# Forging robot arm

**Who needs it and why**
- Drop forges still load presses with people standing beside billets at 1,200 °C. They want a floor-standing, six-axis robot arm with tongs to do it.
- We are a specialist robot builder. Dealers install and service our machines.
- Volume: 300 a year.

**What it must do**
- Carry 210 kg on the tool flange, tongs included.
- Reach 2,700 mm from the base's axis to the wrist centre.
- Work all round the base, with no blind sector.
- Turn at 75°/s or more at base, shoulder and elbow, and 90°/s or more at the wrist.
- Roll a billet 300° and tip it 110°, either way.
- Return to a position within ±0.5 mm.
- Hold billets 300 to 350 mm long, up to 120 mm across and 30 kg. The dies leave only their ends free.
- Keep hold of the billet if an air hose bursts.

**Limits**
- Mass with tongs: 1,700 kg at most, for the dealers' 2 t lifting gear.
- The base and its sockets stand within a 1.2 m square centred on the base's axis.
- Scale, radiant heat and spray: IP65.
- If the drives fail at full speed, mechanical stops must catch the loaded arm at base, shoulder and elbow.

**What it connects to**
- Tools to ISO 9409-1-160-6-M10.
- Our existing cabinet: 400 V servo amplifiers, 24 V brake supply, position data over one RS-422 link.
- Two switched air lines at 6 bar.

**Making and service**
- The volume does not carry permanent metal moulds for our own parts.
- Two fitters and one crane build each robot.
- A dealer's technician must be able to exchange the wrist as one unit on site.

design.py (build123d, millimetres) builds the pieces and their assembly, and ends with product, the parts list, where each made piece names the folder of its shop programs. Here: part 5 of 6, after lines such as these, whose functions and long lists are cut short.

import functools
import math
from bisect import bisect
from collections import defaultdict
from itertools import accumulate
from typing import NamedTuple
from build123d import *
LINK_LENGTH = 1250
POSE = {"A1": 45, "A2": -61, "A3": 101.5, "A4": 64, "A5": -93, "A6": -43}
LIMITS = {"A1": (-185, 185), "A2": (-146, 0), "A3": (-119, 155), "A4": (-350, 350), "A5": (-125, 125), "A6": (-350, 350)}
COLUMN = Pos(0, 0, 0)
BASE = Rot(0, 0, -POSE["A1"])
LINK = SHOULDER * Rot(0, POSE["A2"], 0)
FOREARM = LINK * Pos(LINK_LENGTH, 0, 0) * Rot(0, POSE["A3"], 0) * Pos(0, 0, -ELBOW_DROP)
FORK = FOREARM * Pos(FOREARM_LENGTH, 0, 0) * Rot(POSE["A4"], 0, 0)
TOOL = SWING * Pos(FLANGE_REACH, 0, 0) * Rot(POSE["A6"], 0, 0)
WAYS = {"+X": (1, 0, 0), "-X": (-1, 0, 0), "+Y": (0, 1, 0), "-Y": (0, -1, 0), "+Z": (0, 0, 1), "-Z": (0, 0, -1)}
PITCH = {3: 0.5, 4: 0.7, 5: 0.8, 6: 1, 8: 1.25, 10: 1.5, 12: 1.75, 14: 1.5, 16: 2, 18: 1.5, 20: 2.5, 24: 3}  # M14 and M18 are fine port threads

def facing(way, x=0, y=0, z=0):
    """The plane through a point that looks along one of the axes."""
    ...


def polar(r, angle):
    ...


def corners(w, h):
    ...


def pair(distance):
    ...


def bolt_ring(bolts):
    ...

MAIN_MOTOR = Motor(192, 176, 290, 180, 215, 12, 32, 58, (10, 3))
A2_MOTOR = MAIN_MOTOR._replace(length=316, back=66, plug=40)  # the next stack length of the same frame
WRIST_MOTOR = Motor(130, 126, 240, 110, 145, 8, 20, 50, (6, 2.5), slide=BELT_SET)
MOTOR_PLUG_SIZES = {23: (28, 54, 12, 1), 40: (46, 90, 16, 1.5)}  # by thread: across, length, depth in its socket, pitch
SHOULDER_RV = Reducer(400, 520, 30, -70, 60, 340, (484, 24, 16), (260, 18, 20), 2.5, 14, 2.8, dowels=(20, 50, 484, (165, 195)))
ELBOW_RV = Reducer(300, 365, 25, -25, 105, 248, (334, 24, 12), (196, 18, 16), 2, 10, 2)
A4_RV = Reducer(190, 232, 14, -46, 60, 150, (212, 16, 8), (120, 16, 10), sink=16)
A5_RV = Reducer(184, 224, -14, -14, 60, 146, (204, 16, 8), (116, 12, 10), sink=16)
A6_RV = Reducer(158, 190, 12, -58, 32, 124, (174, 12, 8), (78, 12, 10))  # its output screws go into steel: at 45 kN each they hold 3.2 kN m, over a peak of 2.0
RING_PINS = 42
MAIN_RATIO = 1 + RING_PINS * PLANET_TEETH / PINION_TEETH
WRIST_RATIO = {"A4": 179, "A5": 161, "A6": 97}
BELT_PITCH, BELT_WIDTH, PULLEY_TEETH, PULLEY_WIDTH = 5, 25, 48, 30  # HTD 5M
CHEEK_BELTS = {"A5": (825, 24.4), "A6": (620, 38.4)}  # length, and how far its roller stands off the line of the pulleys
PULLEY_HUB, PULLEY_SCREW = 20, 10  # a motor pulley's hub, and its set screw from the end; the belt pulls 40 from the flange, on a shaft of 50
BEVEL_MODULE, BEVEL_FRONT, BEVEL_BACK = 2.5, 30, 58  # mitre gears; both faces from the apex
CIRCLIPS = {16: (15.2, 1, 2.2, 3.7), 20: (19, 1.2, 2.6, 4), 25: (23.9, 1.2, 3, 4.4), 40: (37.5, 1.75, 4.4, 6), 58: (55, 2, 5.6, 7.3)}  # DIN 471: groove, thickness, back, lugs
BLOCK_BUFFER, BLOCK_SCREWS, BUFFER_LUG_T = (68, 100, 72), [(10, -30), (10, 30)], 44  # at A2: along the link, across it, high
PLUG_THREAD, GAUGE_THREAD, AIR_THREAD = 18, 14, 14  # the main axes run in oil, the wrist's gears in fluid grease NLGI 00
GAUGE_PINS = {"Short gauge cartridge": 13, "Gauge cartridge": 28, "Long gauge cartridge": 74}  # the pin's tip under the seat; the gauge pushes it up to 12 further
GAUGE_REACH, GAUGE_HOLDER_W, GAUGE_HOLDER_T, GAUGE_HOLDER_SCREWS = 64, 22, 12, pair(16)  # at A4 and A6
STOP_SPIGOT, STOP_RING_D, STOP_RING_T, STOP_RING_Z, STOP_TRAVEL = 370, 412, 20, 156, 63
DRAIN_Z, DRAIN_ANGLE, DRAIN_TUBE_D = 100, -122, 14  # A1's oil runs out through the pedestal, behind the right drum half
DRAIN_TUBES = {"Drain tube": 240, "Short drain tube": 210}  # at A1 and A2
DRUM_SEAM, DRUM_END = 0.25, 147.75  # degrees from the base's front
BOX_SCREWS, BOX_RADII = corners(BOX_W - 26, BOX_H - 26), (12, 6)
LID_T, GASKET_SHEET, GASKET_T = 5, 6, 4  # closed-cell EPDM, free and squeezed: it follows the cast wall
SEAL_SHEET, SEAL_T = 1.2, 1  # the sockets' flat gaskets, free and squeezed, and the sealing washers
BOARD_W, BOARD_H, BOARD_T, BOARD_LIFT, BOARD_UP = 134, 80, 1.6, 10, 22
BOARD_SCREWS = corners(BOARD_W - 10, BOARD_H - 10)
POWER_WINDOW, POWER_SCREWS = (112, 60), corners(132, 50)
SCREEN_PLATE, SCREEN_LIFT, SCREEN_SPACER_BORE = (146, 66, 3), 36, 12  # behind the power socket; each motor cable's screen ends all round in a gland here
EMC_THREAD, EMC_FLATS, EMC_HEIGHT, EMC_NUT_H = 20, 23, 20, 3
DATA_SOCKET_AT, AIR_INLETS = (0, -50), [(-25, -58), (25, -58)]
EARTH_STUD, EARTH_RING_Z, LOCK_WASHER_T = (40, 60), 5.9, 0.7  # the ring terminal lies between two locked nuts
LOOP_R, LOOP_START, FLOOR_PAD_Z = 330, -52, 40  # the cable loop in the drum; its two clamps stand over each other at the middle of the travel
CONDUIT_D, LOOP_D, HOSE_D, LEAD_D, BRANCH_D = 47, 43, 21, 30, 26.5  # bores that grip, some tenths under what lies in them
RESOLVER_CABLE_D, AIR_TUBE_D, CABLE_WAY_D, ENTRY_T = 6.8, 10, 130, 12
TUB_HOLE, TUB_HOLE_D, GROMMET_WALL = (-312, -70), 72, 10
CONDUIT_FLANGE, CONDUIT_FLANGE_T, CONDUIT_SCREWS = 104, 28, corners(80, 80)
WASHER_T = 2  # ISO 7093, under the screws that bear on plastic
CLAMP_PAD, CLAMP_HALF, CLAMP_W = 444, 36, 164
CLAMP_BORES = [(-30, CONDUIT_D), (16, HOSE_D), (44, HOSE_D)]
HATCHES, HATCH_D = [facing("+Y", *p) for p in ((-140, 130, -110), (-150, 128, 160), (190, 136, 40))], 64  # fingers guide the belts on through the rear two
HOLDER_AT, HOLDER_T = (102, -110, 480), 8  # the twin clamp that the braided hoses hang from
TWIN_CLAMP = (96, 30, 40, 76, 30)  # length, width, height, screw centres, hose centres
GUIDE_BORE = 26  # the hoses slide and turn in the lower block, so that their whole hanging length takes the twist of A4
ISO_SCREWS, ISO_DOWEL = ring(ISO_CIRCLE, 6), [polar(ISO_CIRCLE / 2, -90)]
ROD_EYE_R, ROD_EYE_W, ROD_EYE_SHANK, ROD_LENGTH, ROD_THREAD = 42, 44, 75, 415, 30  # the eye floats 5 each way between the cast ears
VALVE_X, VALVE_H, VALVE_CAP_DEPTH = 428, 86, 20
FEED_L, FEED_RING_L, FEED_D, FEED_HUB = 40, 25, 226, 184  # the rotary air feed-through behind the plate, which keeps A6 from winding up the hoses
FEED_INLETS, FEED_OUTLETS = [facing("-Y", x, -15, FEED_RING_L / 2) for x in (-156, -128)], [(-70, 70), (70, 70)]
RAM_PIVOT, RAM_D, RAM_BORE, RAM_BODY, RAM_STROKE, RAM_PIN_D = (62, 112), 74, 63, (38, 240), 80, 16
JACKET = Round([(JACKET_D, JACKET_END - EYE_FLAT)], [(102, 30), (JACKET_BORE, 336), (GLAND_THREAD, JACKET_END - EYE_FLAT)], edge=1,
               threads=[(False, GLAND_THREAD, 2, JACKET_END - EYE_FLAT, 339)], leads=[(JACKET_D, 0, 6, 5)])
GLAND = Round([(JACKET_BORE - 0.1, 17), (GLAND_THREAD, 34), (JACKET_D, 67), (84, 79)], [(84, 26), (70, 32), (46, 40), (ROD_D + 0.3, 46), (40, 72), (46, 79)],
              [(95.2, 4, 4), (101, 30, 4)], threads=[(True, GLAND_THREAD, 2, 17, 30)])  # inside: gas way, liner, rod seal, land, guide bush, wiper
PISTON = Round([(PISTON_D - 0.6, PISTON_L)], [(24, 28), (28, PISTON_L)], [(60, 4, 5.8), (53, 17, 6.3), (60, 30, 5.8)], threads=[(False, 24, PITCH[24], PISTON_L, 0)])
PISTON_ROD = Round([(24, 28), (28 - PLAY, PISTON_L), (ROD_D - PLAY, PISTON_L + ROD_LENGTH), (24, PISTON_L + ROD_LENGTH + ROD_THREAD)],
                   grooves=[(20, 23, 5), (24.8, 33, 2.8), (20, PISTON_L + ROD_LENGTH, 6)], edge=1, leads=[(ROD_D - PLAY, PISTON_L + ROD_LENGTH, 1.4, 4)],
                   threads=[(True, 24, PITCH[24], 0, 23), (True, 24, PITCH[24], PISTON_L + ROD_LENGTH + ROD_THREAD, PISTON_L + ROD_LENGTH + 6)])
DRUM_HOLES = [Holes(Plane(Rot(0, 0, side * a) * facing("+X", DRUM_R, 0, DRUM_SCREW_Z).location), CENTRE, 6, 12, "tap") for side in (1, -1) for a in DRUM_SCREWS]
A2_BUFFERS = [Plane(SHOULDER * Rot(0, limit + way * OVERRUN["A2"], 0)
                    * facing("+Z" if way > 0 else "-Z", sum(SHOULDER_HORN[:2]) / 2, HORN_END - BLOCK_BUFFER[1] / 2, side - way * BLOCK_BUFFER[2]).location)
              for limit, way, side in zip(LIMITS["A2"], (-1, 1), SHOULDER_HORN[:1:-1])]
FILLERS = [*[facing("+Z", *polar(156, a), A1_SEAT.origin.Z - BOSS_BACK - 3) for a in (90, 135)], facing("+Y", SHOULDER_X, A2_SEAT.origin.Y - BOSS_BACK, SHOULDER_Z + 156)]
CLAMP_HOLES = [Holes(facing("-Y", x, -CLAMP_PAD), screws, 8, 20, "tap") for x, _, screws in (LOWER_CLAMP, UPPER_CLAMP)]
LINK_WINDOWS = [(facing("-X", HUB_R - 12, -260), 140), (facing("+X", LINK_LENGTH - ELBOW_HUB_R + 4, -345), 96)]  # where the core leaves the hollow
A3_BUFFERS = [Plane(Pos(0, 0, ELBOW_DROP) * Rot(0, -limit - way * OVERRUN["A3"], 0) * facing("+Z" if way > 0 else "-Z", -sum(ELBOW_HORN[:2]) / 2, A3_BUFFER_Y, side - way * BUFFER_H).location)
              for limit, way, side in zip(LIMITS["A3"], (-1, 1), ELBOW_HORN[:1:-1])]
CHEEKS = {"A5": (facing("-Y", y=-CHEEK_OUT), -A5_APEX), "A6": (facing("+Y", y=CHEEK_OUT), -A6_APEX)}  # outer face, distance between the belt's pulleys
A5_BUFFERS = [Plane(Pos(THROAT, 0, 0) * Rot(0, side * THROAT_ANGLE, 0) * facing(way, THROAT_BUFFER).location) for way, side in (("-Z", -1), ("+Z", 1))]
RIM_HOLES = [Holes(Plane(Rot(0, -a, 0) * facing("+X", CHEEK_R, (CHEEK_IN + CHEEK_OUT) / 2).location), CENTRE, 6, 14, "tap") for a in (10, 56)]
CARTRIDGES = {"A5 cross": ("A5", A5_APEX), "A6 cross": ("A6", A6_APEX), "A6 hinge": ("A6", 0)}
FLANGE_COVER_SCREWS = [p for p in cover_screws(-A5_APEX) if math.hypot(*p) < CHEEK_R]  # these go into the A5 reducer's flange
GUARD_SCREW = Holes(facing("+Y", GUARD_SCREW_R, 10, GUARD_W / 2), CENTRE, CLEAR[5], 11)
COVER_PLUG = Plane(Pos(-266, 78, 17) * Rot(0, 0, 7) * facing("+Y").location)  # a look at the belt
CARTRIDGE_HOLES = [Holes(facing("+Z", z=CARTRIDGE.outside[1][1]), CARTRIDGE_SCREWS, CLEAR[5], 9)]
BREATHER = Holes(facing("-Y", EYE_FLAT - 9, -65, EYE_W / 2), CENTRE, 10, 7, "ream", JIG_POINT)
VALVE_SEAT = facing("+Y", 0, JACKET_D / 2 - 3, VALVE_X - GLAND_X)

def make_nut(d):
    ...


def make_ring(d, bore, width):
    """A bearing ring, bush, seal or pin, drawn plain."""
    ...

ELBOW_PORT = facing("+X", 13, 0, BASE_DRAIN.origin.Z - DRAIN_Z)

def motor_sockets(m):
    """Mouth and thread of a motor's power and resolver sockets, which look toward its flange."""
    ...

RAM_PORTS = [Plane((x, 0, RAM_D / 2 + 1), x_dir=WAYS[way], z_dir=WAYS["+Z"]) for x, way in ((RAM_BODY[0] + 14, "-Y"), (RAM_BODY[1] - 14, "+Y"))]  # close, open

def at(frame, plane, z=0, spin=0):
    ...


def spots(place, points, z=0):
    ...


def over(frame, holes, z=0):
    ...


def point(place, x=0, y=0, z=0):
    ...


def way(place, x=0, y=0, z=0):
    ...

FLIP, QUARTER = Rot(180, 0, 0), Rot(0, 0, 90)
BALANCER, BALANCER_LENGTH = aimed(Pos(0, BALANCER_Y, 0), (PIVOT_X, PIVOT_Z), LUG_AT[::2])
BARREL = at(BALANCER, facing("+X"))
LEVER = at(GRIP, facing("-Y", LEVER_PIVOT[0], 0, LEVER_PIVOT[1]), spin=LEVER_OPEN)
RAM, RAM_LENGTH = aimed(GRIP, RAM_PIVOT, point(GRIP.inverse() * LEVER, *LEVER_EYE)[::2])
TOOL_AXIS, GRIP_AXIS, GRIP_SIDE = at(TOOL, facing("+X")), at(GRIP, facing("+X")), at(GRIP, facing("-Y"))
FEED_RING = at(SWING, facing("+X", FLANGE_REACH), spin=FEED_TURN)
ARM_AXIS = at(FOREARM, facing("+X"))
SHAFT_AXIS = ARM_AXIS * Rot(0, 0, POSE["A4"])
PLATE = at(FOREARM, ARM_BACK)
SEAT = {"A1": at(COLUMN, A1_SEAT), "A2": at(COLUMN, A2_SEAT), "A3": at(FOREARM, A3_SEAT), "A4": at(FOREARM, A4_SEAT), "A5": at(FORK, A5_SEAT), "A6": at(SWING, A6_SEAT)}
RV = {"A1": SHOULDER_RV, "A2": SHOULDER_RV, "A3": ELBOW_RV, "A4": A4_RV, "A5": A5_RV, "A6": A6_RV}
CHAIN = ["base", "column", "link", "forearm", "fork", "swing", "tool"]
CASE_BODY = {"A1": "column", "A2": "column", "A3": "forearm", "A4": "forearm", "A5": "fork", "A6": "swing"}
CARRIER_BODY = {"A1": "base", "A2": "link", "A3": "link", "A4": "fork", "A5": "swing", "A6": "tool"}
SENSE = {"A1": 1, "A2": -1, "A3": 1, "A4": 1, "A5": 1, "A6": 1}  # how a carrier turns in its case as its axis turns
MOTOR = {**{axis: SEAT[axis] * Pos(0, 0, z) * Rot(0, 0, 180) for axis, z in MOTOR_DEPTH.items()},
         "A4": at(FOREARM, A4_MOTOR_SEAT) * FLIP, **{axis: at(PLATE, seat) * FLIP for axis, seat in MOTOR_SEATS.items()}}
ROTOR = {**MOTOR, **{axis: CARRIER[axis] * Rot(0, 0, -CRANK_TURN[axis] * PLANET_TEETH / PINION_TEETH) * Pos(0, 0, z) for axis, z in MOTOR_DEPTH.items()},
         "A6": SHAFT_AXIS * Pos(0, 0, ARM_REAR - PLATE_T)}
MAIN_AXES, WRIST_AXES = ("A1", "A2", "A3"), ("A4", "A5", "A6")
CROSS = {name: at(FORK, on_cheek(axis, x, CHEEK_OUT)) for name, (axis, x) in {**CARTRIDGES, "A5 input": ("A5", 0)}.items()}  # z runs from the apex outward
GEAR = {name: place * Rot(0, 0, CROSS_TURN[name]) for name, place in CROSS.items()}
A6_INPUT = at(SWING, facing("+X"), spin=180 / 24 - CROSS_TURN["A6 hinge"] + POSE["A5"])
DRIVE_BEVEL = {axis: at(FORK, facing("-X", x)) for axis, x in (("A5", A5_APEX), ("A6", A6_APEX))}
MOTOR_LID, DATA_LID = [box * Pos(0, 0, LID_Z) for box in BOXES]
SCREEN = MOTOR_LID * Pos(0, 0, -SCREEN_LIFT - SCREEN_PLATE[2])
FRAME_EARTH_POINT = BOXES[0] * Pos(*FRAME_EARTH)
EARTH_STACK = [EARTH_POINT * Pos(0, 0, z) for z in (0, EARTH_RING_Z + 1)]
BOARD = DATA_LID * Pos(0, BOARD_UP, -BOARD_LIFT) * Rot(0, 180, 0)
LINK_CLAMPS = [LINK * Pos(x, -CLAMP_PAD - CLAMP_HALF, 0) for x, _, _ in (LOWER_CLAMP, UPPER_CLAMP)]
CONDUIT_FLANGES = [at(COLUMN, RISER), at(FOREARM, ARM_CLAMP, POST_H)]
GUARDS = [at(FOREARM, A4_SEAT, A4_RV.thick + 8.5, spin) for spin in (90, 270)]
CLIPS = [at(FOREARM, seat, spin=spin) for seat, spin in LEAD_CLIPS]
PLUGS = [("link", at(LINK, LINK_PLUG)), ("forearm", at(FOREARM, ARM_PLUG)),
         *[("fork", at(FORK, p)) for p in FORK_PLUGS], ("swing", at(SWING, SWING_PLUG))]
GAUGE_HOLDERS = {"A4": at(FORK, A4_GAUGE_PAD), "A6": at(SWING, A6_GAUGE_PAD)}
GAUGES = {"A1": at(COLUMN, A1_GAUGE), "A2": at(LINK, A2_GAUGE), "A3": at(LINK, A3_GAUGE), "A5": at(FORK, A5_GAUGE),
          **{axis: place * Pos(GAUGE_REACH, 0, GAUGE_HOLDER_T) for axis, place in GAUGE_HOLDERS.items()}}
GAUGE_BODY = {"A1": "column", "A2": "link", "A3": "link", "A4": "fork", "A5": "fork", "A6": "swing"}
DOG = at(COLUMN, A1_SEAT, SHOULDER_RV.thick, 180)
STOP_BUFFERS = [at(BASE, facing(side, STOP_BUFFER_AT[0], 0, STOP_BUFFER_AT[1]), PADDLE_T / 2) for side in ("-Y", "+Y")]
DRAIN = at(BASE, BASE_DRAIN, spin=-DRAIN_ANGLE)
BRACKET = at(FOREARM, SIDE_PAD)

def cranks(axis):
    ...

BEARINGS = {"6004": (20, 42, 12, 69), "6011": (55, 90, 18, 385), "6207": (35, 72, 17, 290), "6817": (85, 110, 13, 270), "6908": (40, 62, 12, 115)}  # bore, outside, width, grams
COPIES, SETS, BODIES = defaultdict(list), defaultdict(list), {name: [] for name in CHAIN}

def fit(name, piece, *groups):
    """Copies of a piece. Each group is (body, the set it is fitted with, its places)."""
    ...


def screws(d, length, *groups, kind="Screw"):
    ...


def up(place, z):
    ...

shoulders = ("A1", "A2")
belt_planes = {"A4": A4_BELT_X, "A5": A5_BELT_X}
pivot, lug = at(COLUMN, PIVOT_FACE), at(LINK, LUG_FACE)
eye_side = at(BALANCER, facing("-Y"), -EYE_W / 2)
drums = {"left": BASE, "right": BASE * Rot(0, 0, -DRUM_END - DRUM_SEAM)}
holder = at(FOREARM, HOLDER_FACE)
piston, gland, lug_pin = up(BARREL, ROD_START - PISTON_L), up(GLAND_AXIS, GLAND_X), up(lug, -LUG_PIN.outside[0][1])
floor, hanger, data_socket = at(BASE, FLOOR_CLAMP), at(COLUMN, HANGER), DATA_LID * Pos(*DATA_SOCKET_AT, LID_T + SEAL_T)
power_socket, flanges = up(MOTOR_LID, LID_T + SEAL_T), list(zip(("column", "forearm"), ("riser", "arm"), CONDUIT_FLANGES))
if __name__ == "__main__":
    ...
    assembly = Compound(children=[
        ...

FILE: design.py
        *screws(5, 20, *[("forearm", f"guard screw {k}", over(p, GUARD_SCREW)) for k, p in enumerate(GUARDS)],
                ("base", "power socket screws", spots(power_socket, POWER_SCREWS, 5 + SEAL_T))),  # Screw M5x20
        *screws(5, 16, *[("fork", f"{n} screws", over(up(CROSS[n], BEVEL_BACK), CARTRIDGE_HOLES[0])) for n in CARTRIDGES]),  # Screw M5x16
        *screws(5, 12, ("base", "screen screws", spots(SCREEN * FLIP, POWER_SCREWS))),  # Screw M5x12
        *screws(3, 16, ("base", "data socket screws", spots(data_socket, corners(24, 24), 3 + SEAL_T))),  # Screw M3x16
        *screws(3, 10, ("base", "standoff screws", spots(DATA_LID * Pos(0, BOARD_UP), BOARD_SCREWS, LID_T + SEAL_T))),  # Screw M3x10
        *screws(3, 6, ("base", "board screws", spots(BOARD, BOARD_SCREWS, BOARD_T))),  # Screw M3x6
        *fit("Large washer", make_ring(24, 8.4, WASHER_T), ("link", "clamp washers", [p for holes in CLAMP_HOLES for p in over(LINK, holes, 2 * CLAMP_HALF)]),
             *[(body, f"{body} washers", spots(place, CONDUIT_SCREWS, CONDUIT_FLANGE_T)) for body, place in zip(("column", "forearm"), CONDUIT_FLANGES)]),  # Large washer
        *screws(6, 25, ("base", "earth stud", MOTOR_LID * Pos(*EARTH_STUD, LID_T + SEAL_T)),
                *[(GAUGE_BODY[a], f"{a} gauge screws", spots(p, GAUGE_HOLDER_SCREWS, GAUGE_HOLDER_T)) for a, p in GAUGE_HOLDERS.items()]),  # Screw M6x25
        *fit("Nut M6", make_nut(6), ("forearm", "hose clamp nuts", spots(holder * FLIP, pair(TWIN_CLAMP[3]), HOLDER_T)),
             *[("base", f"earth nut {k}", up(p, LOCK_WASHER_T)) for k, p in enumerate(EARTH_STACK)]),  # Nut M6
        *fit("Lock washer", make_ring(11, 6.4, LOCK_WASHER_T), *[("base", f"earth washer {k}", p) for k, p in enumerate(EARTH_STACK)],
             ("base", "frame washer", FRAME_EARTH_POINT)),  # Lock washer
        *fit("Nut M3", make_nut(3), ("base", "data socket nuts", spots(DATA_LID * Pos(*DATA_SOCKET_AT) * FLIP, corners(24, 24)))),  # Nut M3
    ])

    # ============================================================ pieces
    ORANGE, BLACK, STEEL, GREY = "#f2761c paint", "black paint", "bright steel", "#9a9296 paint"
    IRON, CAST_ALLOY, ALLOY, S235, S355 = "ductile iron", "aluminium A356", "aluminium 6061-T6", "mild steel S235", "structural steel S355"
    C45, CRMO, CASE_STEEL, STAINLESS = "steel C45", "alloy steel 42CrMo4", "case-hardening steel 16MnCr5", "stainless steel 304"

    def made(material, finish, *names):
        return {name: {"folder": name.lower().replace(" ", "_"), "material": material, "finish": finish} for name in names}

    def bought(what, grams, finish=STEEL, material="steel", **more):
        return {"bought": what, "grams": grams, "finish": finish, "material": material, **more}

    def unit(prefix, what, **parts):
        return {f"{prefix} {part}": bought(what, *data) for part, data in parts.items()}

    def thread(male, d, z0, z1, u=0, v=0, pitch=None):
        return {"male": male, "d": d, "pitch": pitch or PITCH[d], "from": [u, v, z0], "to": [u, v, z1]}

    def tapped(plane, d, depth):
        return {"male": False, "d": d, "pitch": PITCH[d], "from": point(plane.location), "to": point(plane.location, z=-depth)}

    pieces = {
        **made(IRON, ORANGE, "Base", "Column", "Link arm", "Stop dog"),
        **made(CAST_ALLOY, ORANGE, "Forearm", "Wrist root", "Wrist fork", "Long cheek cover", "Short cheek cover", "Swing housing"),
        **made(CAST_ALLOY, BLACK, "Connector box"), **made(CAST_ALLOY, "aluminium", "Motor adapter"),
        **made(ALLOY, ORANGE, "Motor plate", "Guard ring half"), **made(ALLOY, "aluminium", "Flange post"),
        **made("steel DC01", BLACK, "Drum half"), **made("steel DC01", "zinc steel", "Screen plate"), **made("aluminium 5052-H32", BLACK, "Motor box lid", "Data box lid"),
        **made("foam", "black rubber", "Box gasket"), **made("FR4", "green plastic", "Resolver board"),
        **made(CASE_STEEL, STEEL, "Shoulder pinion", "Elbow pinion", "Centre shaft", "Middle tube"),
        **made(CRMO, STEEL, "Tool flange", "Outer tube", "Coupling", "Cross shaft", "Lever pin", "Clevis pin"),
        **made(CRMO, "blackened steel", "Pivot pin", "Lug pin"), **made(CRMO, "chrome", "Balancer rod"),
        **made(C45, STEEL, "Bearing cartridge", "Balancer piston"), **made(C45, "blackened steel", "Balancer gland", "Rod eye"),
        **made(S355, BLACK, "Balancer eye", "Balancer jacket", "Hose holder"), **made(S355, STEEL, "Balancer liner"), **made(S235, ORANGE, "Torque arm"),
        **made("acetal (POM)", "black plastic", "Conduit flange", "Glide sheet", "Lower clamp half", "Upper clamp half"), **made("phenolic laminate", "#b5382a plastic", "Thermal barrier"),
        **made(S355, GREY, "Gripper plate", "Gripper neck", "Neck rib", "Cylinder lug", "Neck collar", "Head plate", "Head cheek", "Jaw lever"),
        **made(S355, "zinc steel", "Stop ring", "Stop paddle", "Gauge holder"), **made(S235, "zinc steel", "Hose bracket"), **made("steel DC01", ORANGE, "Side cover"),
        **made(STAINLESS, "stainless steel", "Fixed jaw", "Moving jaw"),
        **unit("Shoulder reducer", "two-stage cycloidal reducer, flange 520, i = 211, 7000 N m rated, with two pin holes, seal and main bearings for 29 kN m of tilt", case=(42000, "dark grey paint"),
               carrier=(41000,), crank=(3800,), disc=(9500,), bearing=(3200,), seal=(300, "black rubber", "rubber FKM")),
        **unit("Elbow reducer", "two-stage cycloidal reducer, flange 365, i = 211, 4900 N m rated, with zero notch, main bearings and seal", case=(21000, ORANGE),
               carrier=(21000,), crank=(2300,), disc=(4600,), bearing=(2300,), seal=(220, "black rubber", "rubber FKM")),
        **unit("A4 reducer", "hollow cycloidal reducer, flange 232, i = 179, 1500 N m rated, with zero notch, output bearing and FKM seals", case=(8900, ORANGE), carrier=(8500,), input=(1200,)),
        **unit("A5 reducer", "cycloidal reducer, flange 224, i = 161, 1300 N m rated, with output bearing and FKM seals", case=(6400,), carrier=(8600,), input=(500,)),
        **unit("A6 reducer", "cycloidal reducer, flange 190, i = 97, 800 N m rated, with output bearing and FKM seals", case=(5300, ORANGE), carrier=(7400,), input=(800,)),
        **unit("Main motor", "AC servo motor 400 V, 27 N m and 17 A at rest, 80 N m peak, 5 kW at 3000 rpm, with 24 V brake, resolver and winding sensor", housing=(7500, BLACK, "aluminium"),
               stator=(9000, "copper"), rotor=(6000,), brake=(2200,), resolver=(300,)),
        **unit("A2 motor", "AC servo motor 400 V, 36 N m and 22 A at rest, 108 N m peak, 7 kW at 3000 rpm, with 24 V brake, resolver and winding sensor", housing=(8100, BLACK, "aluminium"),
               stator=(11000, "copper"), rotor=(7100,), brake=(2500,), resolver=(300,)),
        **unit("Wrist motor", "AC servo motor 400 V, 11 N m and 9 A at rest, 33 N m peak, 2.7 kW at 3000 rpm, with slotted flange, 24 V brake, resolver and winding sensor", housing=(3500, BLACK, "aluminium"),
               stator=(3800, "copper"), rotor=(2600,), brake=(1100,), resolver=(300,)),
        **{f"Bearing {size} {side}": bought(f"ball bearing {size}-2RS", round(data[3] * share)) for size, data in BEARINGS.items() for side, share in (("inner", 0.35), ("outer", 0.65))},
        **{f"Needle bearing {size}": bought(f"drawn cup needle bearing {size}-2RS", grams) for size, grams in (("HK4020", 51), ("HK2520", 33))},
        "Hollow mitre gear": bought("mitre gear m2.5, 32 teeth, bore 40, case-hardened and lapped", 620),
        "Large mitre gear": bought("mitre gear m2.5, 32 teeth, bore 20, case-hardened and lapped", 480),
        "Small mitre gear": bought("mitre gear m2.5, 24 teeth, bore 20, case-hardened and lapped", 250),
        "Motor pulley": bought(f"steel timing pulley HTD 5M, 48 teeth, 25 mm belt, bore 20 H7, keyway, M6 hole, hub {PULLEY_HUB}", 1070,
                               threads=[tapped(facing("-X", -21, 0, PULLEY_SCREW - PULLEY_HUB), 6, 11)]),
        **{f"{a} tube pulley": bought(f"flanged timing pulley HTD 5M, 48 teeth, 25 mm belt, bore {bore}, keyway", grams) for a, bore, grams in (("A4", 58, 380), ("A5", 40, 700))},
        "Toothed belt": bought("timing belt round-tooth 5 mm, 25 wide, endless, 560 long, 112 teeth", 48, "black rubber", "rubber", flexible=True),
        "Cheek pulley": bought("flanged timing pulley HTD 5M, 48 teeth, 20 mm belt, bore 20, keyway", 290, "aluminium", "aluminium"),
        **{name: bought(f"timing belt round-tooth 5 mm, 20 wide, endless, {length} long, {length // BELT_PITCH} teeth", round(0.07 * length), "black rubber", "rubber", flexible=True)
           for name, (length, _) in zip(("Long cheek belt", "Cheek belt"), CHEEK_BELTS.values())},
        "Tension roller": bought("eccentric tension roller 40 x 23 on sealed ball bearings, for M8", 190),
        "Cartridge seal": bought("rotary shaft seal 20 x 35 x 7, type A, FKM", 10, "black rubber", "rubber FKM"),
        "Hinge seal": bought("rotary shaft seal 85 x 110 x 12, type AS with dust lip, FKM", 90, "black rubber", "rubber FKM"),
        "Bore circlip 72": bought("internal circlip DIN 472 72 x 2.5", 20, "blackened spring steel", "spring steel"),
        "Hatch plug": bought(f"rubber blanking plug {HATCH_D}", 60, "#f2761c rubber", "rubber NBR"),
        "Adapter seal": bought("rotary shaft seal 55 x 72 x 8, type A, FKM", 37, "black rubber", "rubber FKM"),
        "Elbow seal": bought("rotary shaft seal 35 x 47 x 7, type A, FKM", 16, "black rubber", "rubber FKM"),
        "Jacket seal": bought("O-ring 94 x 3, NBR 90", 3, "black rubber", "rubber NBR"), "Rod O-ring": bought("O-ring 24 x 2, NBR 90", 0.3, "black rubber", "rubber NBR"),
        "Piston seal": bought("accumulator piston seal set 63 x 53 x 6.3 for gas to 350 bar: PTFE slide ring, quad ring and two energisers", 9, "black rubber", "rubber NBR"),
        "Guide ring": bought("split piston guide ring 63 x 60 x 5.6", 4, "brown plastic", "PTFE", flexible=True),
        "Rod guide bush": bought("PTFE-lined bronze bush 36 x 40 x 25", 50, "bronze", "bronze"),
        "Rod wiper": bought("press-in rod wiper 36 x 46 x 7 with a brass scraper", 12, "black rubber", "rubber NBR"),
        "Lug shim": bought("shim rings DIN 988 40 x 50, 1 to 5 in all", 17), "Grease nipple": bought("button-head grease nipple M10", 16, "zinc steel", threads=[thread(True, 10, 0, -6)]),
        "Breather filter": bought("press-in breather filter 10 x 6, sintered bronze", 3, "bronze", "bronze"),
        "Valve cap": bought("valve cap M18x1.5", 22, "yellow plastic", "PA6", threads=[thread(False, PLUG_THREAD, VALVE_H - VALVE_CAP_DEPTH, VALVE_H)]),
        "Rod seal": bought("rod seal 36 x 46 x 7", 5, "black rubber", "rubber NBR"), "Rod boot": bought("rod boot 84 / 36 x 64", 170, "dark grey rubber", "rubber CR"),
        "Filling valve": bought("nitrogen filling valve block with 315 bar gauge and rupture disc", 880, "zinc steel", threads=[thread(True, GAUGE_THREAD, 0, -8), thread(True, PLUG_THREAD, VALVE_H, VALVE_H - 24)]),
        "Pivot bush": bought("graphite-plugged bronze bush 50 x 58 x 110", 650, "bronze", "bronze"), "Rod eye bush": bought("spherical plain bearing GE 40 UK-2RS, 40 x 62 x 28", 310),
        "Lever bush": bought("graphite-plugged bronze bush 25 x 30 x 25", 55, "bronze", "bronze"),
        "Key 6x6": bought("parallel key DIN6885 A 6 x 6 x 20, steel C45", 5), "Key 8x5": bought("parallel key DIN6885-3 A 8 x 5 x 22, steel C45", 6),
        **{f"Circlip {d}": bought(f"shaft circlip DIN 471 {d} x {t}", round(d * t * back / 50, 1), "blackened spring steel", "spring steel") for d, (_, t, back, _) in CIRCLIPS.items()},
        "Plate buffer": bought("polyurethane stop buffer 80 x 70 between steel plates of 5 and 10, 92 Shore A, 1.8 kJ, with M12 stud", 1030, "dark grey plastic", "polyurethane on steel",
                               threads=[thread(True, 12, 0, -12)]),
        "Stop buffer": bought("polyurethane stop buffer 56 x 50, 92 Shore A, 0.6 kJ, with M10 stud", 210, "dark grey plastic", "polyurethane on steel", threads=[thread(True, 10, 0, -20)]),
        "Wrist buffer": bought("polyurethane stop buffer 30 x 10 with M8 stud", 22, "dark grey plastic", "polyurethane on steel", threads=[thread(True, 8, 0, -10)]),
        "Block buffer": bought("polyurethane block buffer 68 x 100 x 72, 92 Shore A, 2.5 kJ", 1060, "dark grey plastic", "polyurethane on steel",
                               threads=[thread(False, 8, 0, 14, *p) for p in BLOCK_SCREWS]),
        "Drain elbow": bought("adjustable elbow M18x1.5 to M14x1.5", 220, "zinc steel", threads=[thread(True, PLUG_THREAD, 0, -12), tapped(ELBOW_PORT, DRAIN_TUBE_D, 13)]),
        **{name: bought(f"oil drain tube M14x1.5 x {length + 10} with cap", round(0.66 * length), "zinc steel", threads=[thread(True, DRAIN_TUBE_D, 3, -9)]) for name, length in DRAIN_TUBES.items()},
        "Lock valve": bought("pilot-operated check valve, banjo M14x1.5, FKM seals", 90, "nickel", "brass", threads=[thread(True, AIR_THREAD, 0, -9)]),
        "Pilot tee": bought("banjo union M14x1.5 with a pilot branch", 60, "nickel", "brass", threads=[thread(True, AIR_THREAD, 0, -9)]),
        **{f"Sealing washer {d}": bought(f"bonded sealing washer M{d}", grams, "zinc steel") for d, grams in ((3, 0.2), (5, 0.3), (6, 0.4), (AIR_THREAD, 1.2))},
        **{f"{kind} socket gasket": bought(f"flat gasket of the {kind.lower()} socket", grams, "black rubber", "rubber NBR") for kind, grams in (("Power", 5), ("Data", 1))},
        "Oil plug": bought("screw plug DIN908 M18x1.5 with captive seal", 32, "zinc steel", threads=[thread(True, PLUG_THREAD, 0, -12)]),
        "Filler plug": bought("taper plug DIN906 M18x1.5", 16, "zinc steel", threads=[thread(True, PLUG_THREAD, 0, -10)]),
        **{name: bought(f"zeroing gauge cartridge M14x1.5 with cap and sprung pin, reach {pin}", 55, "zinc steel", threads=[thread(True, GAUGE_THREAD, 0, -8)]) for name, pin in GAUGE_PINS.items()},
        "Hose union": bought("straight hose union M14x1.5", 55, "zinc steel", threads=[thread(True, AIR_THREAD, 0, -10)]),
        "Air inlet": bought("bulkhead push-in union M14x1.5 for 10 mm hose", 45, "nickel", "brass", threads=[thread(True, AIR_THREAD, 0, -SEAL_T - LID_T - 12)]),
        "Inlet nut": bought("panel nut M14x1.5", 7, "nickel", "brass", threads=[thread(False, AIR_THREAD, 0, 5)]),
        "Large washer": bought("large washer 8.4 x 24 x 2", 6, "zinc steel"), "Lock washer": bought("serrated lock washer 6.4 x 11 x 0.7", 0.4, "zinc steel"),
        "Hardened washer": bought("hardened washer 13 x 24 x 2.5, 300 HV", 6, "zinc steel"),
        "Dowel 20x50": bought("hardened dowel pin ISO 8734 20 x 50", 123),
        **{f"{kind} cable entry": bought(f"multi-cable grommet {CABLE_WAY_D}, {ways} ways, IP65", 260, "black rubber", "rubber NBR") for kind, ways in (("Power", 8), ("Data", 6))},
        **{f"Diamond pin {d}x{length}": bought(f"hardened locating pin {d} x {length}, shank m6, diamond head e8", grams) for d, length, grams in ((8, 24, 8), (10, 24, 12), (20, 50, 103))},
        "Spring sleeve": bought("heavy spring dowel sleeve 14 x 16", 12, "zinc steel", "spring steel"),
        "Standoff": bought("hexagon standoff M3 x 10", 2, "nickel", "brass", threads=[thread(False, 3, 0, BOARD_LIFT)]),
        "Power socket": bought("heavy-duty panel connector, EMC housing, six 6-pole modules, 690 V 40 A, 0.5 to 6 mm2", 520, "grey paint", "aluminium"),
        "Screen spacer": bought(f"hexagon standoff M5 x {SCREEN_LIFT}", 13, "nickel", "brass", threads=[thread(False, 5, 0, SCREEN_SPACER_BORE), thread(False, 5, SCREEN_LIFT, SCREEN_LIFT - SCREEN_SPACER_BORE)]),
        **{name: bought(f"EMC cable gland M20x1.5 with all-round screen contact, for cable {span}", 32, "nickel", "brass", threads=[thread(True, EMC_THREAD, 0, -8, pitch=1.5)])
           for name, span in (("Large EMC gland", "11 to 15"), ("EMC gland", "9 to 14"), ("Small EMC gland", "6 to 10"))},
        "Gland nut": bought("toothed EMC lock nut M20x1.5", 4, "nickel", "brass", threads=[thread(False, EMC_THREAD, 0, EMC_NUT_H, pitch=1.5)]),
        "Large power plug": bought("M40 power plug with screen crown, 6 poles, 630 V 70 A, 0.5 to 16 mm2", 420, "nickel", "zinc", threads=[thread(False, 40, -14, 0, pitch=1.5)]),
        "Power plug": bought("M23 power plug with screen crown, 6 poles, 630 V 28 A", 130, "nickel", "zinc", threads=[thread(False, 23, -10, 0, pitch=1)]),
        "Resolver plug": bought("M23 signal plug, 12 poles", 110, "nickel", "zinc", threads=[thread(False, 23, -10, 0, pitch=1)]),
        "Data socket": bought("M23 flange socket, 12 poles", 45, "nickel", "brass"),
        "Loop clamp": bought(f"half of a cable block clamp {LOOP_D}", 60, "black plastic", "PA6"), "Hose clamp": bought(f"twin hose clamp 2 x {HOSE_D}", 80, "black plastic", "PA6"),
        "Wear strip": bought("self-adhesive nylon wear strip 250 x 5, 1010 off the roll", 1410, "black plastic", "PA6"),
        "Hose guide": bought(f"twin sliding hose block 2 x {GUIDE_BORE}", 72, "black plastic", "PA6"),
        "Lead clip": bought(f"rubber-lined P-clip {LEAD_D}", 40, "zinc steel"), "Branch clip": bought(f"rubber-lined P-clip {BRANCH_D}", 36, "zinc steel"),
        **{f"{size} core plug": bought(f"rubber blanking plug {d}", 90, "#f2761c rubber", "rubber NBR") for size, (_, d) in zip(("Large", "Small"), LINK_WINDOWS)},

        "Grommet": bought(f"slit cable grommet {BRANCH_D} for a {TUB_HOLE_D} hole", 55, "black rubber", "rubber NBR"),
        **unit("Feed-through", "rotary air feed-through, two ways, 10 bar, FKM seals, for ISO 9409-1-160", hub=(2900, "aluminium", "aluminium"), ring=(1100, "aluminium", "aluminium")),
        **unit("Gripper", "air cylinder 63 x 80 with clevises, FKM seals, 10 bar", cylinder=(2600, "#d8343c paint", "aluminium"), piston=(1200, "chrome")),
        "Painted hex screw M8x30": {"bought": "ISO4017 M8x30", "finish": ORANGE}, "Set screw": {"bought": "ISO4026 M6x8"}, "Dowel 8x24": {"bought": "ISO2338 8x24"}, "Dowel 10x35": {"bought": "ISO2338 10x35"},
        **{name: {"bought": name.replace("Painted screw", "ISO4762"), "finish": ORANGE} for name in COPIES if name.startswith("Painted screw")},
        **{name: {"bought": name.replace("Screw", "ISO4762").replace("Nut", "ISO4032")} for name in COPIES if name.startswith(("Screw M", "Nut M"))}}
    for name, rv, depth in (("Shoulder", SHOULDER_RV, 32), ("Elbow", ELBOW_RV, 32), ("A6", A6_RV, 18)):
        pieces[f"{name} reducer carrier"]["threads"] = [thread(False, rv.out_bolts[2], rv.out, rv.out - depth, *p) for p in bolt_ring(rv.out_bolts)]
    for name, m in (("Main", MAIN_MOTOR), ("A2", A2_MOTOR), ("Wrist", WRIST_MOTOR)):
        pieces[f"{name} motor housing"]["threads"] = [thread(True, size, z, z - MOTOR_PLUG_SIZES[size][2], x, y, MOTOR_PLUG_SIZES[size][3]) for s, size in motor_sockets(m) for x, y, z in [s.origin]]
    for name, piece in (("Balancer jacket", JACKET), ("Balancer gland", GLAND), ("Balancer piston", PISTON), ("Balancer rod", PISTON_ROD)):
        pieces[name]["threads"] = [thread(male, d, z0, z1, pitch=pitch) for male, d, pitch, z0, z1 in piece.threads]
    pieces["A5 reducer case"]["threads"] = [thread(False, 6, A5_RV.thick, 0, *p) for p in FLANGE_COVER_SCREWS]
    pieces["Gripper cylinder"]["threads"] = [tapped(mouth, AIR_THREAD, 12) for mouth in RAM_PORTS]
    pieces["Feed-through hub"]["threads"] = [tapped(facing("+Z", *p, FEED_L), AIR_THREAD, 13) for p in FEED_OUTLETS]
    pieces["Feed-through ring"]["threads"] = [tapped(inlet, AIR_THREAD, 13) for inlet in FEED_INLETS]
    pieces["Rod eye"]["threads"] = [{"male": False, "d": 24, "pitch": PITCH[24], "from": [-ROD_EYE_SHANK, 0, ROD_EYE_W / 2], "to": [ROD_THREAD + 9 - ROD_EYE_SHANK, 0, ROD_EYE_W / 2]}]

    # ============================================================ joins
    def one(tag, k=0):
        return SETS[tag][k]

    INNER, OUTER = 0, 1
    ball_bearings = [("rear bearing", "middle tube", "motor plate"), ("swing bearing", "A6 hinge cartridge", "swing housing"),
                     *[(f"{a} drive bearing", f"{a} drive bevel", "fork") for a in DRIVE_BEVEL], *[(f"{n} bearing {k}", f"{n} shaft", f"{n} cartridge") for n in CARTRIDGES for k in (1, 2)]]
    presses = [
        *[(one(f"{a} seal"), one(f"{a} adapter")) for a in shoulders], (one("A3 seal"), one("forearm")), (one("grommet"), one("column")),
        *[(one(f"core plug {k}"), one("link")) for k in (0, 1)], *[(copy, one("base")) for copy in SETS["entries"] + SETS["box sleeves"]],
        *[(dowel, one("forearm")) for dowel in SETS["plate dowels"]], (one("flange dowel"), one("tool flange")), (one("gripper dowel"), one("feed-through")),  # m6 in H7, drawn at size
        (one("outer needles"), one("outer tube")), (one("middle needles"), one("middle tube")), *[(one(tag, INNER), one(shaft)) for tag, shaft, _ in ball_bearings],
        *[(dowel, one(seat)) for tag, seat in (("nose dowel", "forearm"), ("dog dowels", "dog")) for dowel in SETS[tag]], (one("hinge seal"), one("swing housing")),
        *[(one(f"{n} seal"), one(f"{n} cartridge")) for n in CARTRIDGES], *[(copy, one("forearm")) for copy in SETS["hatch plugs"]],
        *[(copy, one("boxes", k // len(BOX_SCREWS))) for k, copy in enumerate(SETS["lid sleeves"])], (one("rod bush"), one("gland")), (one("wiper"), one("gland")), (one("breather"), one("balancer eye")),
        (one("pivot bush"), one("balancer eye")), (one("rod eye bush"), one("rod eye")), (one("lever bush"), one("lever")), (one("rod seal"), one("gland")), (one("rod boot"), one("gland"))]
    # Retaining compound holds keyed hubs and outer rings, but for the middle tube's rear one, which floats. Screws are 12.9; they and the balancer's threads have thread locker,
    # the drain tubes thread sealant, and the joint faces of the gear rooms liquid gasket, which are not listed as joins
    bonds = [*[(one(tag, OUTER), one(seat)) for tag, _, seat in ball_bearings[1:]], (one("A4 tube pulley"), one("outer tube")), (one("A5 tube pulley"), one("middle tube")),
             *[(one(hub), one("centre shaft")) for hub in ("coupling", "A6 drive bevel")], (one("A5 drive bevel"), one("middle tube")),
             *[(one(f"{hand} strip"), one(f"{hand} drum")) for hand in drums]]
    clamps = [(one(f"guard half {k}"), one("A4 reducer")) for k in (0, 1)]
    snaps = [*[(one(f"{n} {end} clip"), one(f"{n} shaft")) for n in CARTRIDGES for end in ("inner", "outer")], (one("A5 input outer clip"), one("A5 reducer", 2)),
             (one("A6 input clip"), one("A6 reducer", 2)), (one("lug clip"), one("lug pin")), (one("lever clip"), one("lever pin")), *zip(SETS["ram clips"], SETS["ram pins"]),
             (one("outer tube clip"), one("outer tube")), (one("A6 drive clip"), one("fork")), *[(band, one("piston")) for band in COPIES["Guide ring"] + SETS["piston seal"]]]
    welds = [(one("jacket"), one("balancer eye")), (one("paddle"), one("stop ring")), *[(one(tag), one("neck")) for tag in ("gripper plate", "fixed jaw", "head", "collar 0", "collar 1")],
             (one("moving jaw"), one("lever")),  # MAG, the jacket and the moving jaw right through; 309L wire at the jaws
             *[(rib, one(tag)) for rib in COPIES["Neck rib"] + SETS["ram lug"] for tag in ("neck", "gripper plate")], *[(cheek, one("head")) for cheek in SETS["head cheeks"]]]

    # ============================================================ joints and drives
    def hinge(name, on, moves, place, **more):
        return {"name": name, "type": "hinge", "on": on, "moves": moves, "at": point(place), "axis": way(place, z=1), **more}

    def couple(follows, drive, ratio, a, b, **more):
        return {"follows": follows, "drive": drive, "ratio": ratio, "between": [a, b], **more}

    ABOUT_X, ABOUT_Y = facing("+X"), facing("+Y")
    axes = {"A1": COLUMN, "A2": at(LINK, ABOUT_Y), "A3": at(LINK * Pos(LINK_LENGTH, 0, 0), ABOUT_Y), "A4": at(FORK, ABOUT_X), "A5": at(FORK, ABOUT_Y), "A6": TOOL_AXIS}
    joints = [hinge(a, CHAIN[k], CHAIN[k + 1], place, range=[limit - POSE[a] for limit in LIMITS[a]]) for k, (a, place) in enumerate(axes.items())]
    joints += [
        hinge("balancer swing", "column", "balancer", at(BALANCER, ABOUT_Y)),
        {**hinge("balancer stroke", "balancer", "balancer rod", BARREL), "type": "slide"},
        {**hinge("grip", "ram", "ram rod", at(RAM, ABOUT_X), range=[0, RAM_STROKE]), "type": "slide"},
        hinge("cylinder swing", "tool", "ram", at(RAM, ABOUT_Y)), hinge("jaw", "tool", "jaw", LEVER),
        hinge("trailing stop", "base", "trailing stop", up(BASE, STOP_RING_Z), range=[-STOP_TRAVEL, STOP_TRAVEL])]
    couples = []
    for a in MAIN_AXES:
        case, carrier, *inside = SETS[f"{a} reducer"]
        joints.append(hinge(f"{a} rotor", CASE_BODY[a], f"{a} rotor", SEAT[a]))
        couples.append(couple(f"{a} rotor", a, SENSE[a] * MAIN_RATIO, one(f"{a} pinion"), inside[0], planet=True))
        for k, place in enumerate(cranks(a), 1):
            joints.append(hinge(f"{a} crank {k}", CARRIER_BODY[a], f"{a} crank {k}", place))
            couples.append(couple(f"{a} crank {k}", f"{a} disc 1", -1, inside[k - 1], inside[3], unit=True))
        for k, side in ((1, 1), (2, -1)):
            joints.append(hinge(f"{a} disc {k}", f"{a} crank 1", f"{a} disc {k}", cranks(a)[0] * Pos(side * RV[a].throw, 0, 0)))
            couples.append(couple(f"{a} disc {k}", a, SENSE[a] * RING_PINS, inside[2 + k], carrier if a == "A2" else case, unit=True))
    joints += [hinge(f"{a} rotor", "fork" if a == "A6" else "forearm", f"{a} rotor", ROTOR[a]) for a in WRIST_AXES]  # the A6 rotor lies on A4 and turns with it
    joints += [hinge("A4 input", "forearm", "A4 input", SHAFT_AXIS), hinge("A5 shaft", "fork", "A5 shaft", SHAFT_AXIS), hinge("A6 input", "swing", "A6 input", A6_INPUT)]
    joints += [hinge(n, "swing" if n == "A6 hinge" else "fork", n, place) for n, place in CROSS.items()]  # the last A6 cross shaft lies on A5 and turns with it
    couples += [couple(f"{a} input", a, WRIST_RATIO[a] * (1 if a == "A5" else -1), one(f"{a} reducer", 2), one(f"{a} reducer", 1), unit=True) for a in WRIST_AXES]
    couples += [
        couple("A5 shaft", "A5 cross", 1, one("A5 drive bevel"), one("A5 cross bevel")), couple("A6 rotor", "A6 cross", 1, one("A6 drive bevel"), one("A6 cross bevel")),
        couple("A6 hinge", "A6 input", -1, one("A6 hinge bevel"), one("A6 input bevel")),
        *[{"follows": f"{a} cross", "drive": drive, "between": [one(f"{a} cross gear"), one(f"{drive} gear")], "belt": one(f"{a} cheek belt")} for a, drive in (("A5", "A5 input"), ("A6", "A6 hinge"))],
        *[{"follows": f"{a} rotor", "drive": drive, "between": [one(f"{a} motor pulley"), one(f"{a} tube pulley")], "belt": one(f"{a} belt")} for a, drive in (("A4", "A4 input"), ("A5", "A5 shaft"))]]
    ratings = {"A1": (4800, 12000, 86), "A2": (6000, 14000, 84), "A3": (4800, 12000, 84), "A4": (1500, 3400, 100), "A5": (1300, 3000, 110), "A6": (800, 2000, 184)}  # N m, N m, degrees a second
    # A2 has the counterbalance to help it. The A6 motor turns with A5 as well as with A4
    drives = [{"joint": a, "by": SETS[f"{a} motor"][1:3], "rated": rated, "peak": peak, "speed": speed, "brake": True, **({"with": "A4"} if a in ("A5", "A6") else {})}
              for a, (rated, peak, speed) in ratings.items()]
    drives.append({"joint": "grip", "by": SETS["ram"], "rated": 1870, "peak": 3100, "speed": 200})  # at 6 and 10 bar

    # ============================================================ order of assembly
    def names(tags):
        return [copy for tag in ([tags] if isinstance(tags, str) else tags) for copy in ([tag] if tag.startswith("@") else SETS[tag])]

    def put(tags, place=None, travel=0, **more):
        """Pieces that come in along a place's z, from its -z side if the travel is negative."""
        return {"put": names(tags), **({"from": way(place, z=math.copysign(1, travel)), "travel": abs(travel)} if place else {}), **more}

    def group(name, steps, place=None, travel=0, **more):
        return [{"group": name, "steps": steps}, put(f"@{name}", place, travel, **more)]

    def side(place):
        return at(place, ABOUT_X)

    def fittings(body):
        return [put(f"plug {k}", place, 40) for k, (on, place) in enumerate(PLUGS) if on == body]

    def gauge(a):
        return [put(f"{a} {what}", GAUGES[a], 80) for what in ("gauge holder", "gauge screws", "gauge") if f"{a} {what}" in SETS]

    def split_flange(tag, place):
        return [put(f"{tag} {what} {k}", at(place * Rot(0, 0, 180 * k), ABOUT_Y), travel) for what, travel in (("flange", 30), ("draw screw", 72)) for k in (0, 1)]

    def main_drive(a):
        steps = [put(f"{a} motor"), put(f"{a} pinion", ROTOR[a], 70), put(f"{a} set screw", side(ROTOR[a]), -20)]
        straight = {"place": ROTOR[a], "travel": -420}
        motor, bolts = ({"path": [[0, 0, lift], [-130, 0, 0], [0, 0, 600]]} if a == "A1" else straight for lift in (115, 340))
        return [*group(f"{a} drive", steps, **motor), put(f"{a} motor screws", **bolts)]

    def shoulder_gear(a):
        return [*group(f"{a} sealed adapter", [put(f"{a} adapter"), put(f"{a} seal", SEAT[a], -30)], SEAT[a], 400), put(f"{a} adapter screws", SEAT[a], 400),
                put(f"{a} reducer", SEAT[a], 400), put(f"{a} case screws", SEAT[a], 200)]

    def cartridge(n):
        steps = [put(f"{n} cartridge"), put(f"{n} seal", GEAR[n], 30), put(f"{n} bearing 1", GEAR[n], -30),
                 *group(f"{n} shaft and bearing", [put(f"{n} shaft"), put(f"{n} bearing 2", GEAR[n], 50)], GEAR[n], 140),
                 put([f"{n} key 1", f"{n} key 2"], side(GEAR[n]), 70), put(f"{n} bevel", GEAR[n], -50), put(f"{n} inner clip", GEAR[n], -20)]
        return [*group(f"{n} unit", steps, GEAR[n], 140), put(f"{n} screws", GEAR[n], 60)]

    turntable = [
        put("column"), *gauge("A1"), *[step for k, p in enumerate(A2_BUFFERS) for step in (put(f"A2 buffer {k}", at(COLUMN, p), 30), put(f"A2 buffer screws {k}", at(COLUMN, p), -60))],
        *shoulder_gear("A1"), *group("stop dog", [put("dog"), put("dog dowels", DOG, -40)], SEAT["A1"], 60), put("dog screws", SEAT["A1"], 140),
        *shoulder_gear("A2"), put("A2 drain tube", SEAT["A2"], -230), *[put(f"filler {k}", at(COLUMN, p), 300) for k, p in enumerate(FILLERS)], put(["drum unions", "skirt clip"], hanger, 40),
        put("skirt clip screw", hanger, 40), put(["skirt unions", "grommet"], COLUMN, 40),
        *group("base frame", [put("base"), put("drain elbow", DRAIN, 40), put("glide sheets", floor, 350), put("glide screws", floor, 30),
                              *group("trailing stop", [put("stop ring"), put("paddle", side(BASE), 30), *[put(f"A1 buffer {k}", p, 30) for k, p in enumerate(STOP_BUFFERS)]], floor, 300),
                              put(["entries", "box sleeves", "frame washer"], MOTOR_LID, 30), put("frame screw", MOTOR_LID, 30)], COLUMN, -350),
        put("A1 output screws", COLUMN, -250), put("drain tube", at(DRAIN, ELBOW_PORT), 260)]
    swing = [
        put("swing housing"), *fittings("swing"), put("swing bearing", CROSS["A6 hinge"], 40), put("hinge seal", CROSS["A6 hinge"], 30),
        *group("A6 gear", [put("A6 reducer"), put("A6 input bevel", A6_INPUT, -50), put("A6 input clip", A6_INPUT, -20)], A6_INPUT, 180),
        put("torque arm", A6_INPUT, 40), put("A6 case screws", A6_INPUT, 60), *group("pinned flange", [put("tool flange"), put("flange dowel", A6_INPUT, 30)], A6_INPUT, 30),
        put("A6 output screws", A6_INPUT, 60), *gauge("A6")]
    fork = [put("fork"), *fittings("fork"), *[put(f"A5 buffer {k}", at(FORK, p), 20) for k, p in enumerate(A5_BUFFERS)],
            *[put(f"rim screw {k}", at(FORK, holes.plane), 20) for k, holes in enumerate(RIM_HOLES)], put("root screws", FORK, 30)]
    for a in ("A6", "A5"):
        fork += group(f"{a} drive gear", [put(f"{a} drive bevel"), put(f"{a} drive bearing", DRIVE_BEVEL[a], 40)], DRIVE_BEVEL[a], 180)
        fork += [put("A6 drive clip", DRIVE_BEVEL[a], 180)] * (a == "A6")
    fork += [*group("swing unit", swing, side(FORK), 260), put("A5 reducer", SEAT["A5"], -110), put(["A5 case screws", "A5 output screws"], SEAT["A5"], -120)]
    fork += [step for n in CARTRIDGES for step in cartridge(n)]
    fork += [put(f"{n} {what}", GEAR[n], 50) for n in (*CARTRIDGES, "A5 input") for what in ("gear", "outer clip")]
    fork += [*gauge("A5"), *[put(f"{a} cheek belt", in_place="wound") for a in CHEEKS]]  # each endless belt slides on together with its two pulleys
    fork += [put(f"{a} {what}", at(FORK, face), 70) for a, (face, _) in CHEEKS.items() for what in ("roller", "roller screw", "cover", "cover screws")]
    fork.append(put("cover plug", at(at(FORK, CHEEKS["A5"][0]), COVER_PLUG), 30))
    # The three shafts are keyed into the wrist on the bench, one by one and in sight, and stay with it when it is changed.
    inner_shafts = [put("middle tube"), put("middle needles", ARM_AXIS, 40), put("middle key 2", side(SHAFT_AXIS), 20),
                    *group("A6 shaft", [put("centre shaft"), put("centre key 1", side(SHAFT_AXIS), 20), put("coupling", ARM_AXIS, -40)], ARM_AXIS, -1150), put("centre key 2", side(SHAFT_AXIS), 20)]
    outer_shaft = [put("outer tube"), put("outer needles", ARM_AXIS, -40), put(["outer key 1", "outer key 2"], side(SHAFT_AXIS), 20), put("A4 tube pulley", ARM_AXIS, -50)]
    wrist = [*group("fork unit", fork), *group("inner shafts", inner_shafts, ARM_AXIS, -180),
             *group("A4 gear", [put("A4 reducer"), *group("A4 tube", outer_shaft, ARM_AXIS, -120), put("outer tube clip", ARM_AXIS, 30)], ARM_AXIS, -1000),
             put("A4 output screws", ARM_AXIS, -130), put("middle key 1", side(SHAFT_AXIS), 40), put("A5 tube pulley", ARM_AXIS, -60), put("rear bearing", ARM_AXIS, -30)]
    forearm = [
        put("forearm"), *fittings("forearm"), *[put(f"A3 buffer {k}", at(FOREARM, p), 30) for k, p in enumerate(A3_BUFFERS)], put("plate dowels", PLATE, 30),
        put("A3 seal", SEAT["A3"], -230), put("A3 reducer", SEAT["A3"], 200), put("A3 case screws", SEAT["A3"], 150), *main_drive("A3"),
        put("nose dowel", ARM_AXIS, 30), put("wrist root", ARM_AXIS, 40), put("nose washers", ARM_AXIS, 130), put("nose screws", ARM_AXIS, 190),
        *group("wrist", wrist, ARM_AXIS, 930),  # its hex screws go in from the side, behind the fork, and take a ring spanner
        *[{"put": [screw], "path": [way(ARM_AXIS, z=33), way(SEAT["A4"], u / 2, v / 2)]} for screw, (u, v) in zip(SETS["A4 case screws"], bolt_ring(A4_RV.case_bolts))],
        *[put(f"guard {what} {k}", at(p, ABOUT_Y), 130) for what in ("half", "screw") for k, p in enumerate(GUARDS)], *gauge("A4"),
        *[put(f"{a} belt", in_place="wound") for a in belt_planes],  # the endless belts are hung over the tube pulleys through the rear window
        put("motor plate", PLATE, 40), put("plate screws", PLATE, 60),
        *[step for a in belt_planes for step in group(f"{a} drive", [put(f"{a} motor"), put(f"{a} motor pulley", ROTOR[a], 70), put(f"{a} set screw", side(ROTOR[a]), -20)], PLATE, 120)],
        put("A6 motor", PLATE, 320),
        put([f"{a} motor screws" for a in WRIST_AXES], PLATE, 280), put("hatch plugs", SEAT["A3"], -30),
        *[put(tag, BRACKET, 60) for tag in ("bracket", "bracket screws", "side clamp", "side clamp screws")],
        *[put(f"{tag} {k}", p, 40) for k, p in enumerate(CLIPS) for tag in ("lead clip", "clip screw")],
        put("hose holder", FOREARM, 40), put("holder screws", FOREARM, 40), put("hose clamp", holder, 30), put("hose clamp screws", holder, 70), put("hose clamp nuts", holder, -30)]
    balancer = [
        put("balancer eye"), put("jacket", BARREL, 40), put("pivot bush", pivot, 140), put("breather", at(eye_side, BREATHER.plane), 25),
        *group("sealed liner", [put("liner"), put("liner seal", BARREL, -70)], BARREL, 380),
        *group("piston unit", [put("piston rod"), put("rod O-ring", BARREL, -45), put("piston", BARREL, -50), put("piston seal", BARREL, -30),
                               put("guide ring 0", BARREL, -20), put("guide ring 1", BARREL, 480)], BARREL, 380),
        *group("sealed gland", [put("gland"), put("gland seal", BARREL, -30), put("rod seal", BARREL, -50), put("rod bush", BARREL, 50), put("wiper", BARREL, 20)], BARREL, 260),
        put("filling valve", at(gland, VALVE_SEAT), 30), put("valve cap", at(gland, VALVE_SEAT), 30),
        put("rod boot", BARREL, 170), *group("bushed eye", [put("rod eye"), put("rod eye bush", pivot, 70)], BARREL, 50)]
    motor_lid = [put("motor lid"), put(["power gasket", "motor lid seals"], MOTOR_LID, 20), put(["power socket", "air inlets"], MOTOR_LID, 40), put("power socket seals", MOTOR_LID, 40),
                 put("power socket screws", MOTOR_LID, 50), put(["screen spacers", "inlet nuts"], MOTOR_LID, -30),
                 put("earth stud", MOTOR_LID, 40), *[put(f"earth {what} {k}", MOTOR_LID, -30) for k in (0, 1) for what in ("washer", "nut")],
                 *group("gland plate", [put("screen plate"), put([f"{a} gland" for a in POSE], MOTOR_LID, -30), put("gland nuts", MOTOR_LID, 20)], MOTOR_LID, -30), put("screen screws", MOTOR_LID, -30)]
    data_lid = [put("data lid"), *[put(tag, DATA_LID, 40) for tag in ("data gasket", "data socket", "data lid seals", "data socket screws")], put(["data socket nuts", "standoffs"], BOARD, 30),
                put("standoff screws", DATA_LID, 30), put("board", BOARD, 20), put("board screws", BOARD, 30)]
    tongs = [
        put("gripper plate"), put("neck", TOOL_AXIS, 30), *[put(f"rib {k}", TOOL * Rot(60 * k, 0, 0), 100) for k in range(1, 6)], put("ram lug", TOOL, 100),
        put("fixed jaw", TOOL, -60), put("collar 0", TOOL_AXIS, 170), put("collar 1", TOOL_AXIS, 100), put("head", TOOL_AXIS, 40), put("head cheeks", TOOL_AXIS, 40)]
    order = [
        *group("turntable", turntable), *main_drive("A1"), *main_drive("A2"),
        *group("link unit", [put("link"), *[put(f"core plug {k}", at(LINK, plane), 50) for k, (plane, _) in enumerate(LINK_WINDOWS)]], SEAT["A2"], 500),
        put("A2 output screws", SEAT["A2"], 400), put("link screw", SEAT["A2"], 30), *fittings("link"),
        *group("forearm unit", forearm, SEAT["A3"], -150), put("A3 output screws", SEAT["A3"], 260), *gauge("A2"), *gauge("A3"),
        *group("counterbalance", balancer, side(BALANCER), -160), put("pivot pin", pivot, 220), put("pivot screw", pivot, 220),
        put("lug pin", lug, 140), put("lug shim", lug, -10), put("lug clip", lug, -8), put("nipple", lug, 20), put("floor clamp", floor, 60), put("hanger", hanger, 60),
        *[put(f"{a} plugs", path=[way(place, z=16), way(place, x=40), way(place, z=-200)]) for a, place in MOTOR.items() if a != "A2"],
        *[{"put": [plug], "path": [way(MOTOR["A2"], z=20), way(MOTOR["A2"], y=aside), way(MOTOR["A2"], z=-200)]} for plug, aside in zip(SETS["A2 plugs"], (48, -32))],
        # The cable set comes with its motor plugs on, and the split clamps close round it.
        put("floor cap", floor, 60), put("floor clamp screws", floor, 110), put("hanger cap", hanger, 60), put("hanger screws", hanger, 110),
        *split_flange("riser", CONDUIT_FLANGES[0]), put("column washers", COLUMN, 40), put("riser screws", COLUMN, 50), put("side cover", pivot, 30), put("side cover screws", pivot, 30),
        put("posts", SEAT["A3"], 40), *split_flange("arm", CONDUIT_FLANGES[1]), put("forearm washers", SEAT["A3"], 40), put("arm flange screws", SEAT["A3"], 140),
        put("wall gaskets", MOTOR_LID, 120), put("boxes", MOTOR_LID, 120), put("lid sleeves", MOTOR_LID, 30), put("lid gaskets", MOTOR_LID, 40),
        *group("motor panel", motor_lid, MOTOR_LID, 60), *group("data panel", data_lid, DATA_LID, 60), put("box screws", MOTOR_LID, 120),
        *[step for hand, place in drums.items() for out in [side(place * Rot(0, 0, DRUM_END / 2))]
          for step in group(f"lined {hand} drum", [put(f"{hand} drum"), put(f"{hand} strip", out, -300)], out, 450)],
        *[put(f"drum screw {k}", at(BASE, holes.plane), 30) for k, holes in enumerate(DRUM_HOLES)],
        put("feed-through", TOOL_AXIS, 70), put(["outlet unions", "gripper dowel"], TOOL_AXIS, 30), put("inlet unions", at(FEED_RING, FEED_INLETS[0]), 30),
        put("barrier", TOOL_AXIS, 50), *group("tong frame", tongs, TOOL_AXIS, 50),
        *[{"put": [screw], "path": [way(TOOL_AXIS, z=95), way(TOOL_AXIS, 2 * u, 2 * v)]} for screw, (u, v) in zip(SETS["gripper screws"], ISO_SCREWS)],
        *group("jaw unit", [put("lever"), put("moving jaw", at(LEVER, ABOUT_Y), -30), put("lever bush", LEVER, 40)], TOOL_AXIS, 200),
        put("lever pin", LEVER, 120), put("lever clip", LEVER, -20), put("ram", RAM, 80), put("ram pins", LEVER, 70), put("ram clips", LEVER, -20), put("port fittings", RAM, 30),
        put("clamp halves 1", lug, 40), put("clamp halves 0", lug, 40), put("clamp washers", lug, 40), put("clamp screws", lug, 110)]

    # ============================================================ wiring
    # The cabinet holds the fuses, the stop circuit, the six 400 V servo amplifiers, the 24 V brake supply and the gripper's 5/2 valve; they arrive at the power socket and the two air inlets.
    # Each motor cable's screen is clamped all round at both ends: in its plug, and in a gland of the screen plate, whose spacers lead to the power socket's housing.
    # The lock valve in the cylinder's own port keeps the jaws shut if a hose bursts: only pressure on the opening line lets the air out.
    # The data socket brings 24 V and RS-422 to the resolver board, which has a 1 A fuse and makes 12 V for the excitation and 3.3 V for its logic.
    def end(on, by, place, z=0, out=1, **more):
        return {"on": on, "by": by, "at": point(place, z=z), "out": way(place, z=out), **more}

    def hold(place, along, by=None, **more):
        return {**({"by": by} if by else {}), "at": point(place), "along": way(place, *along), **more}

    def led(frame, *points):
        return [point(frame, *p) for p in points]

    def around(frame, angles, z, r=LOOP_R):
        return led(frame, *[(*polar(r, a), z) for a in angles])

    def on_link(k, bore):
        return hold(LINK_CLAMPS[k] * Pos(0, 0, CLAMP_BORES[bore][0]), WAYS["+X"], one("clamp halves 0", k), after=one("clamp screws"))
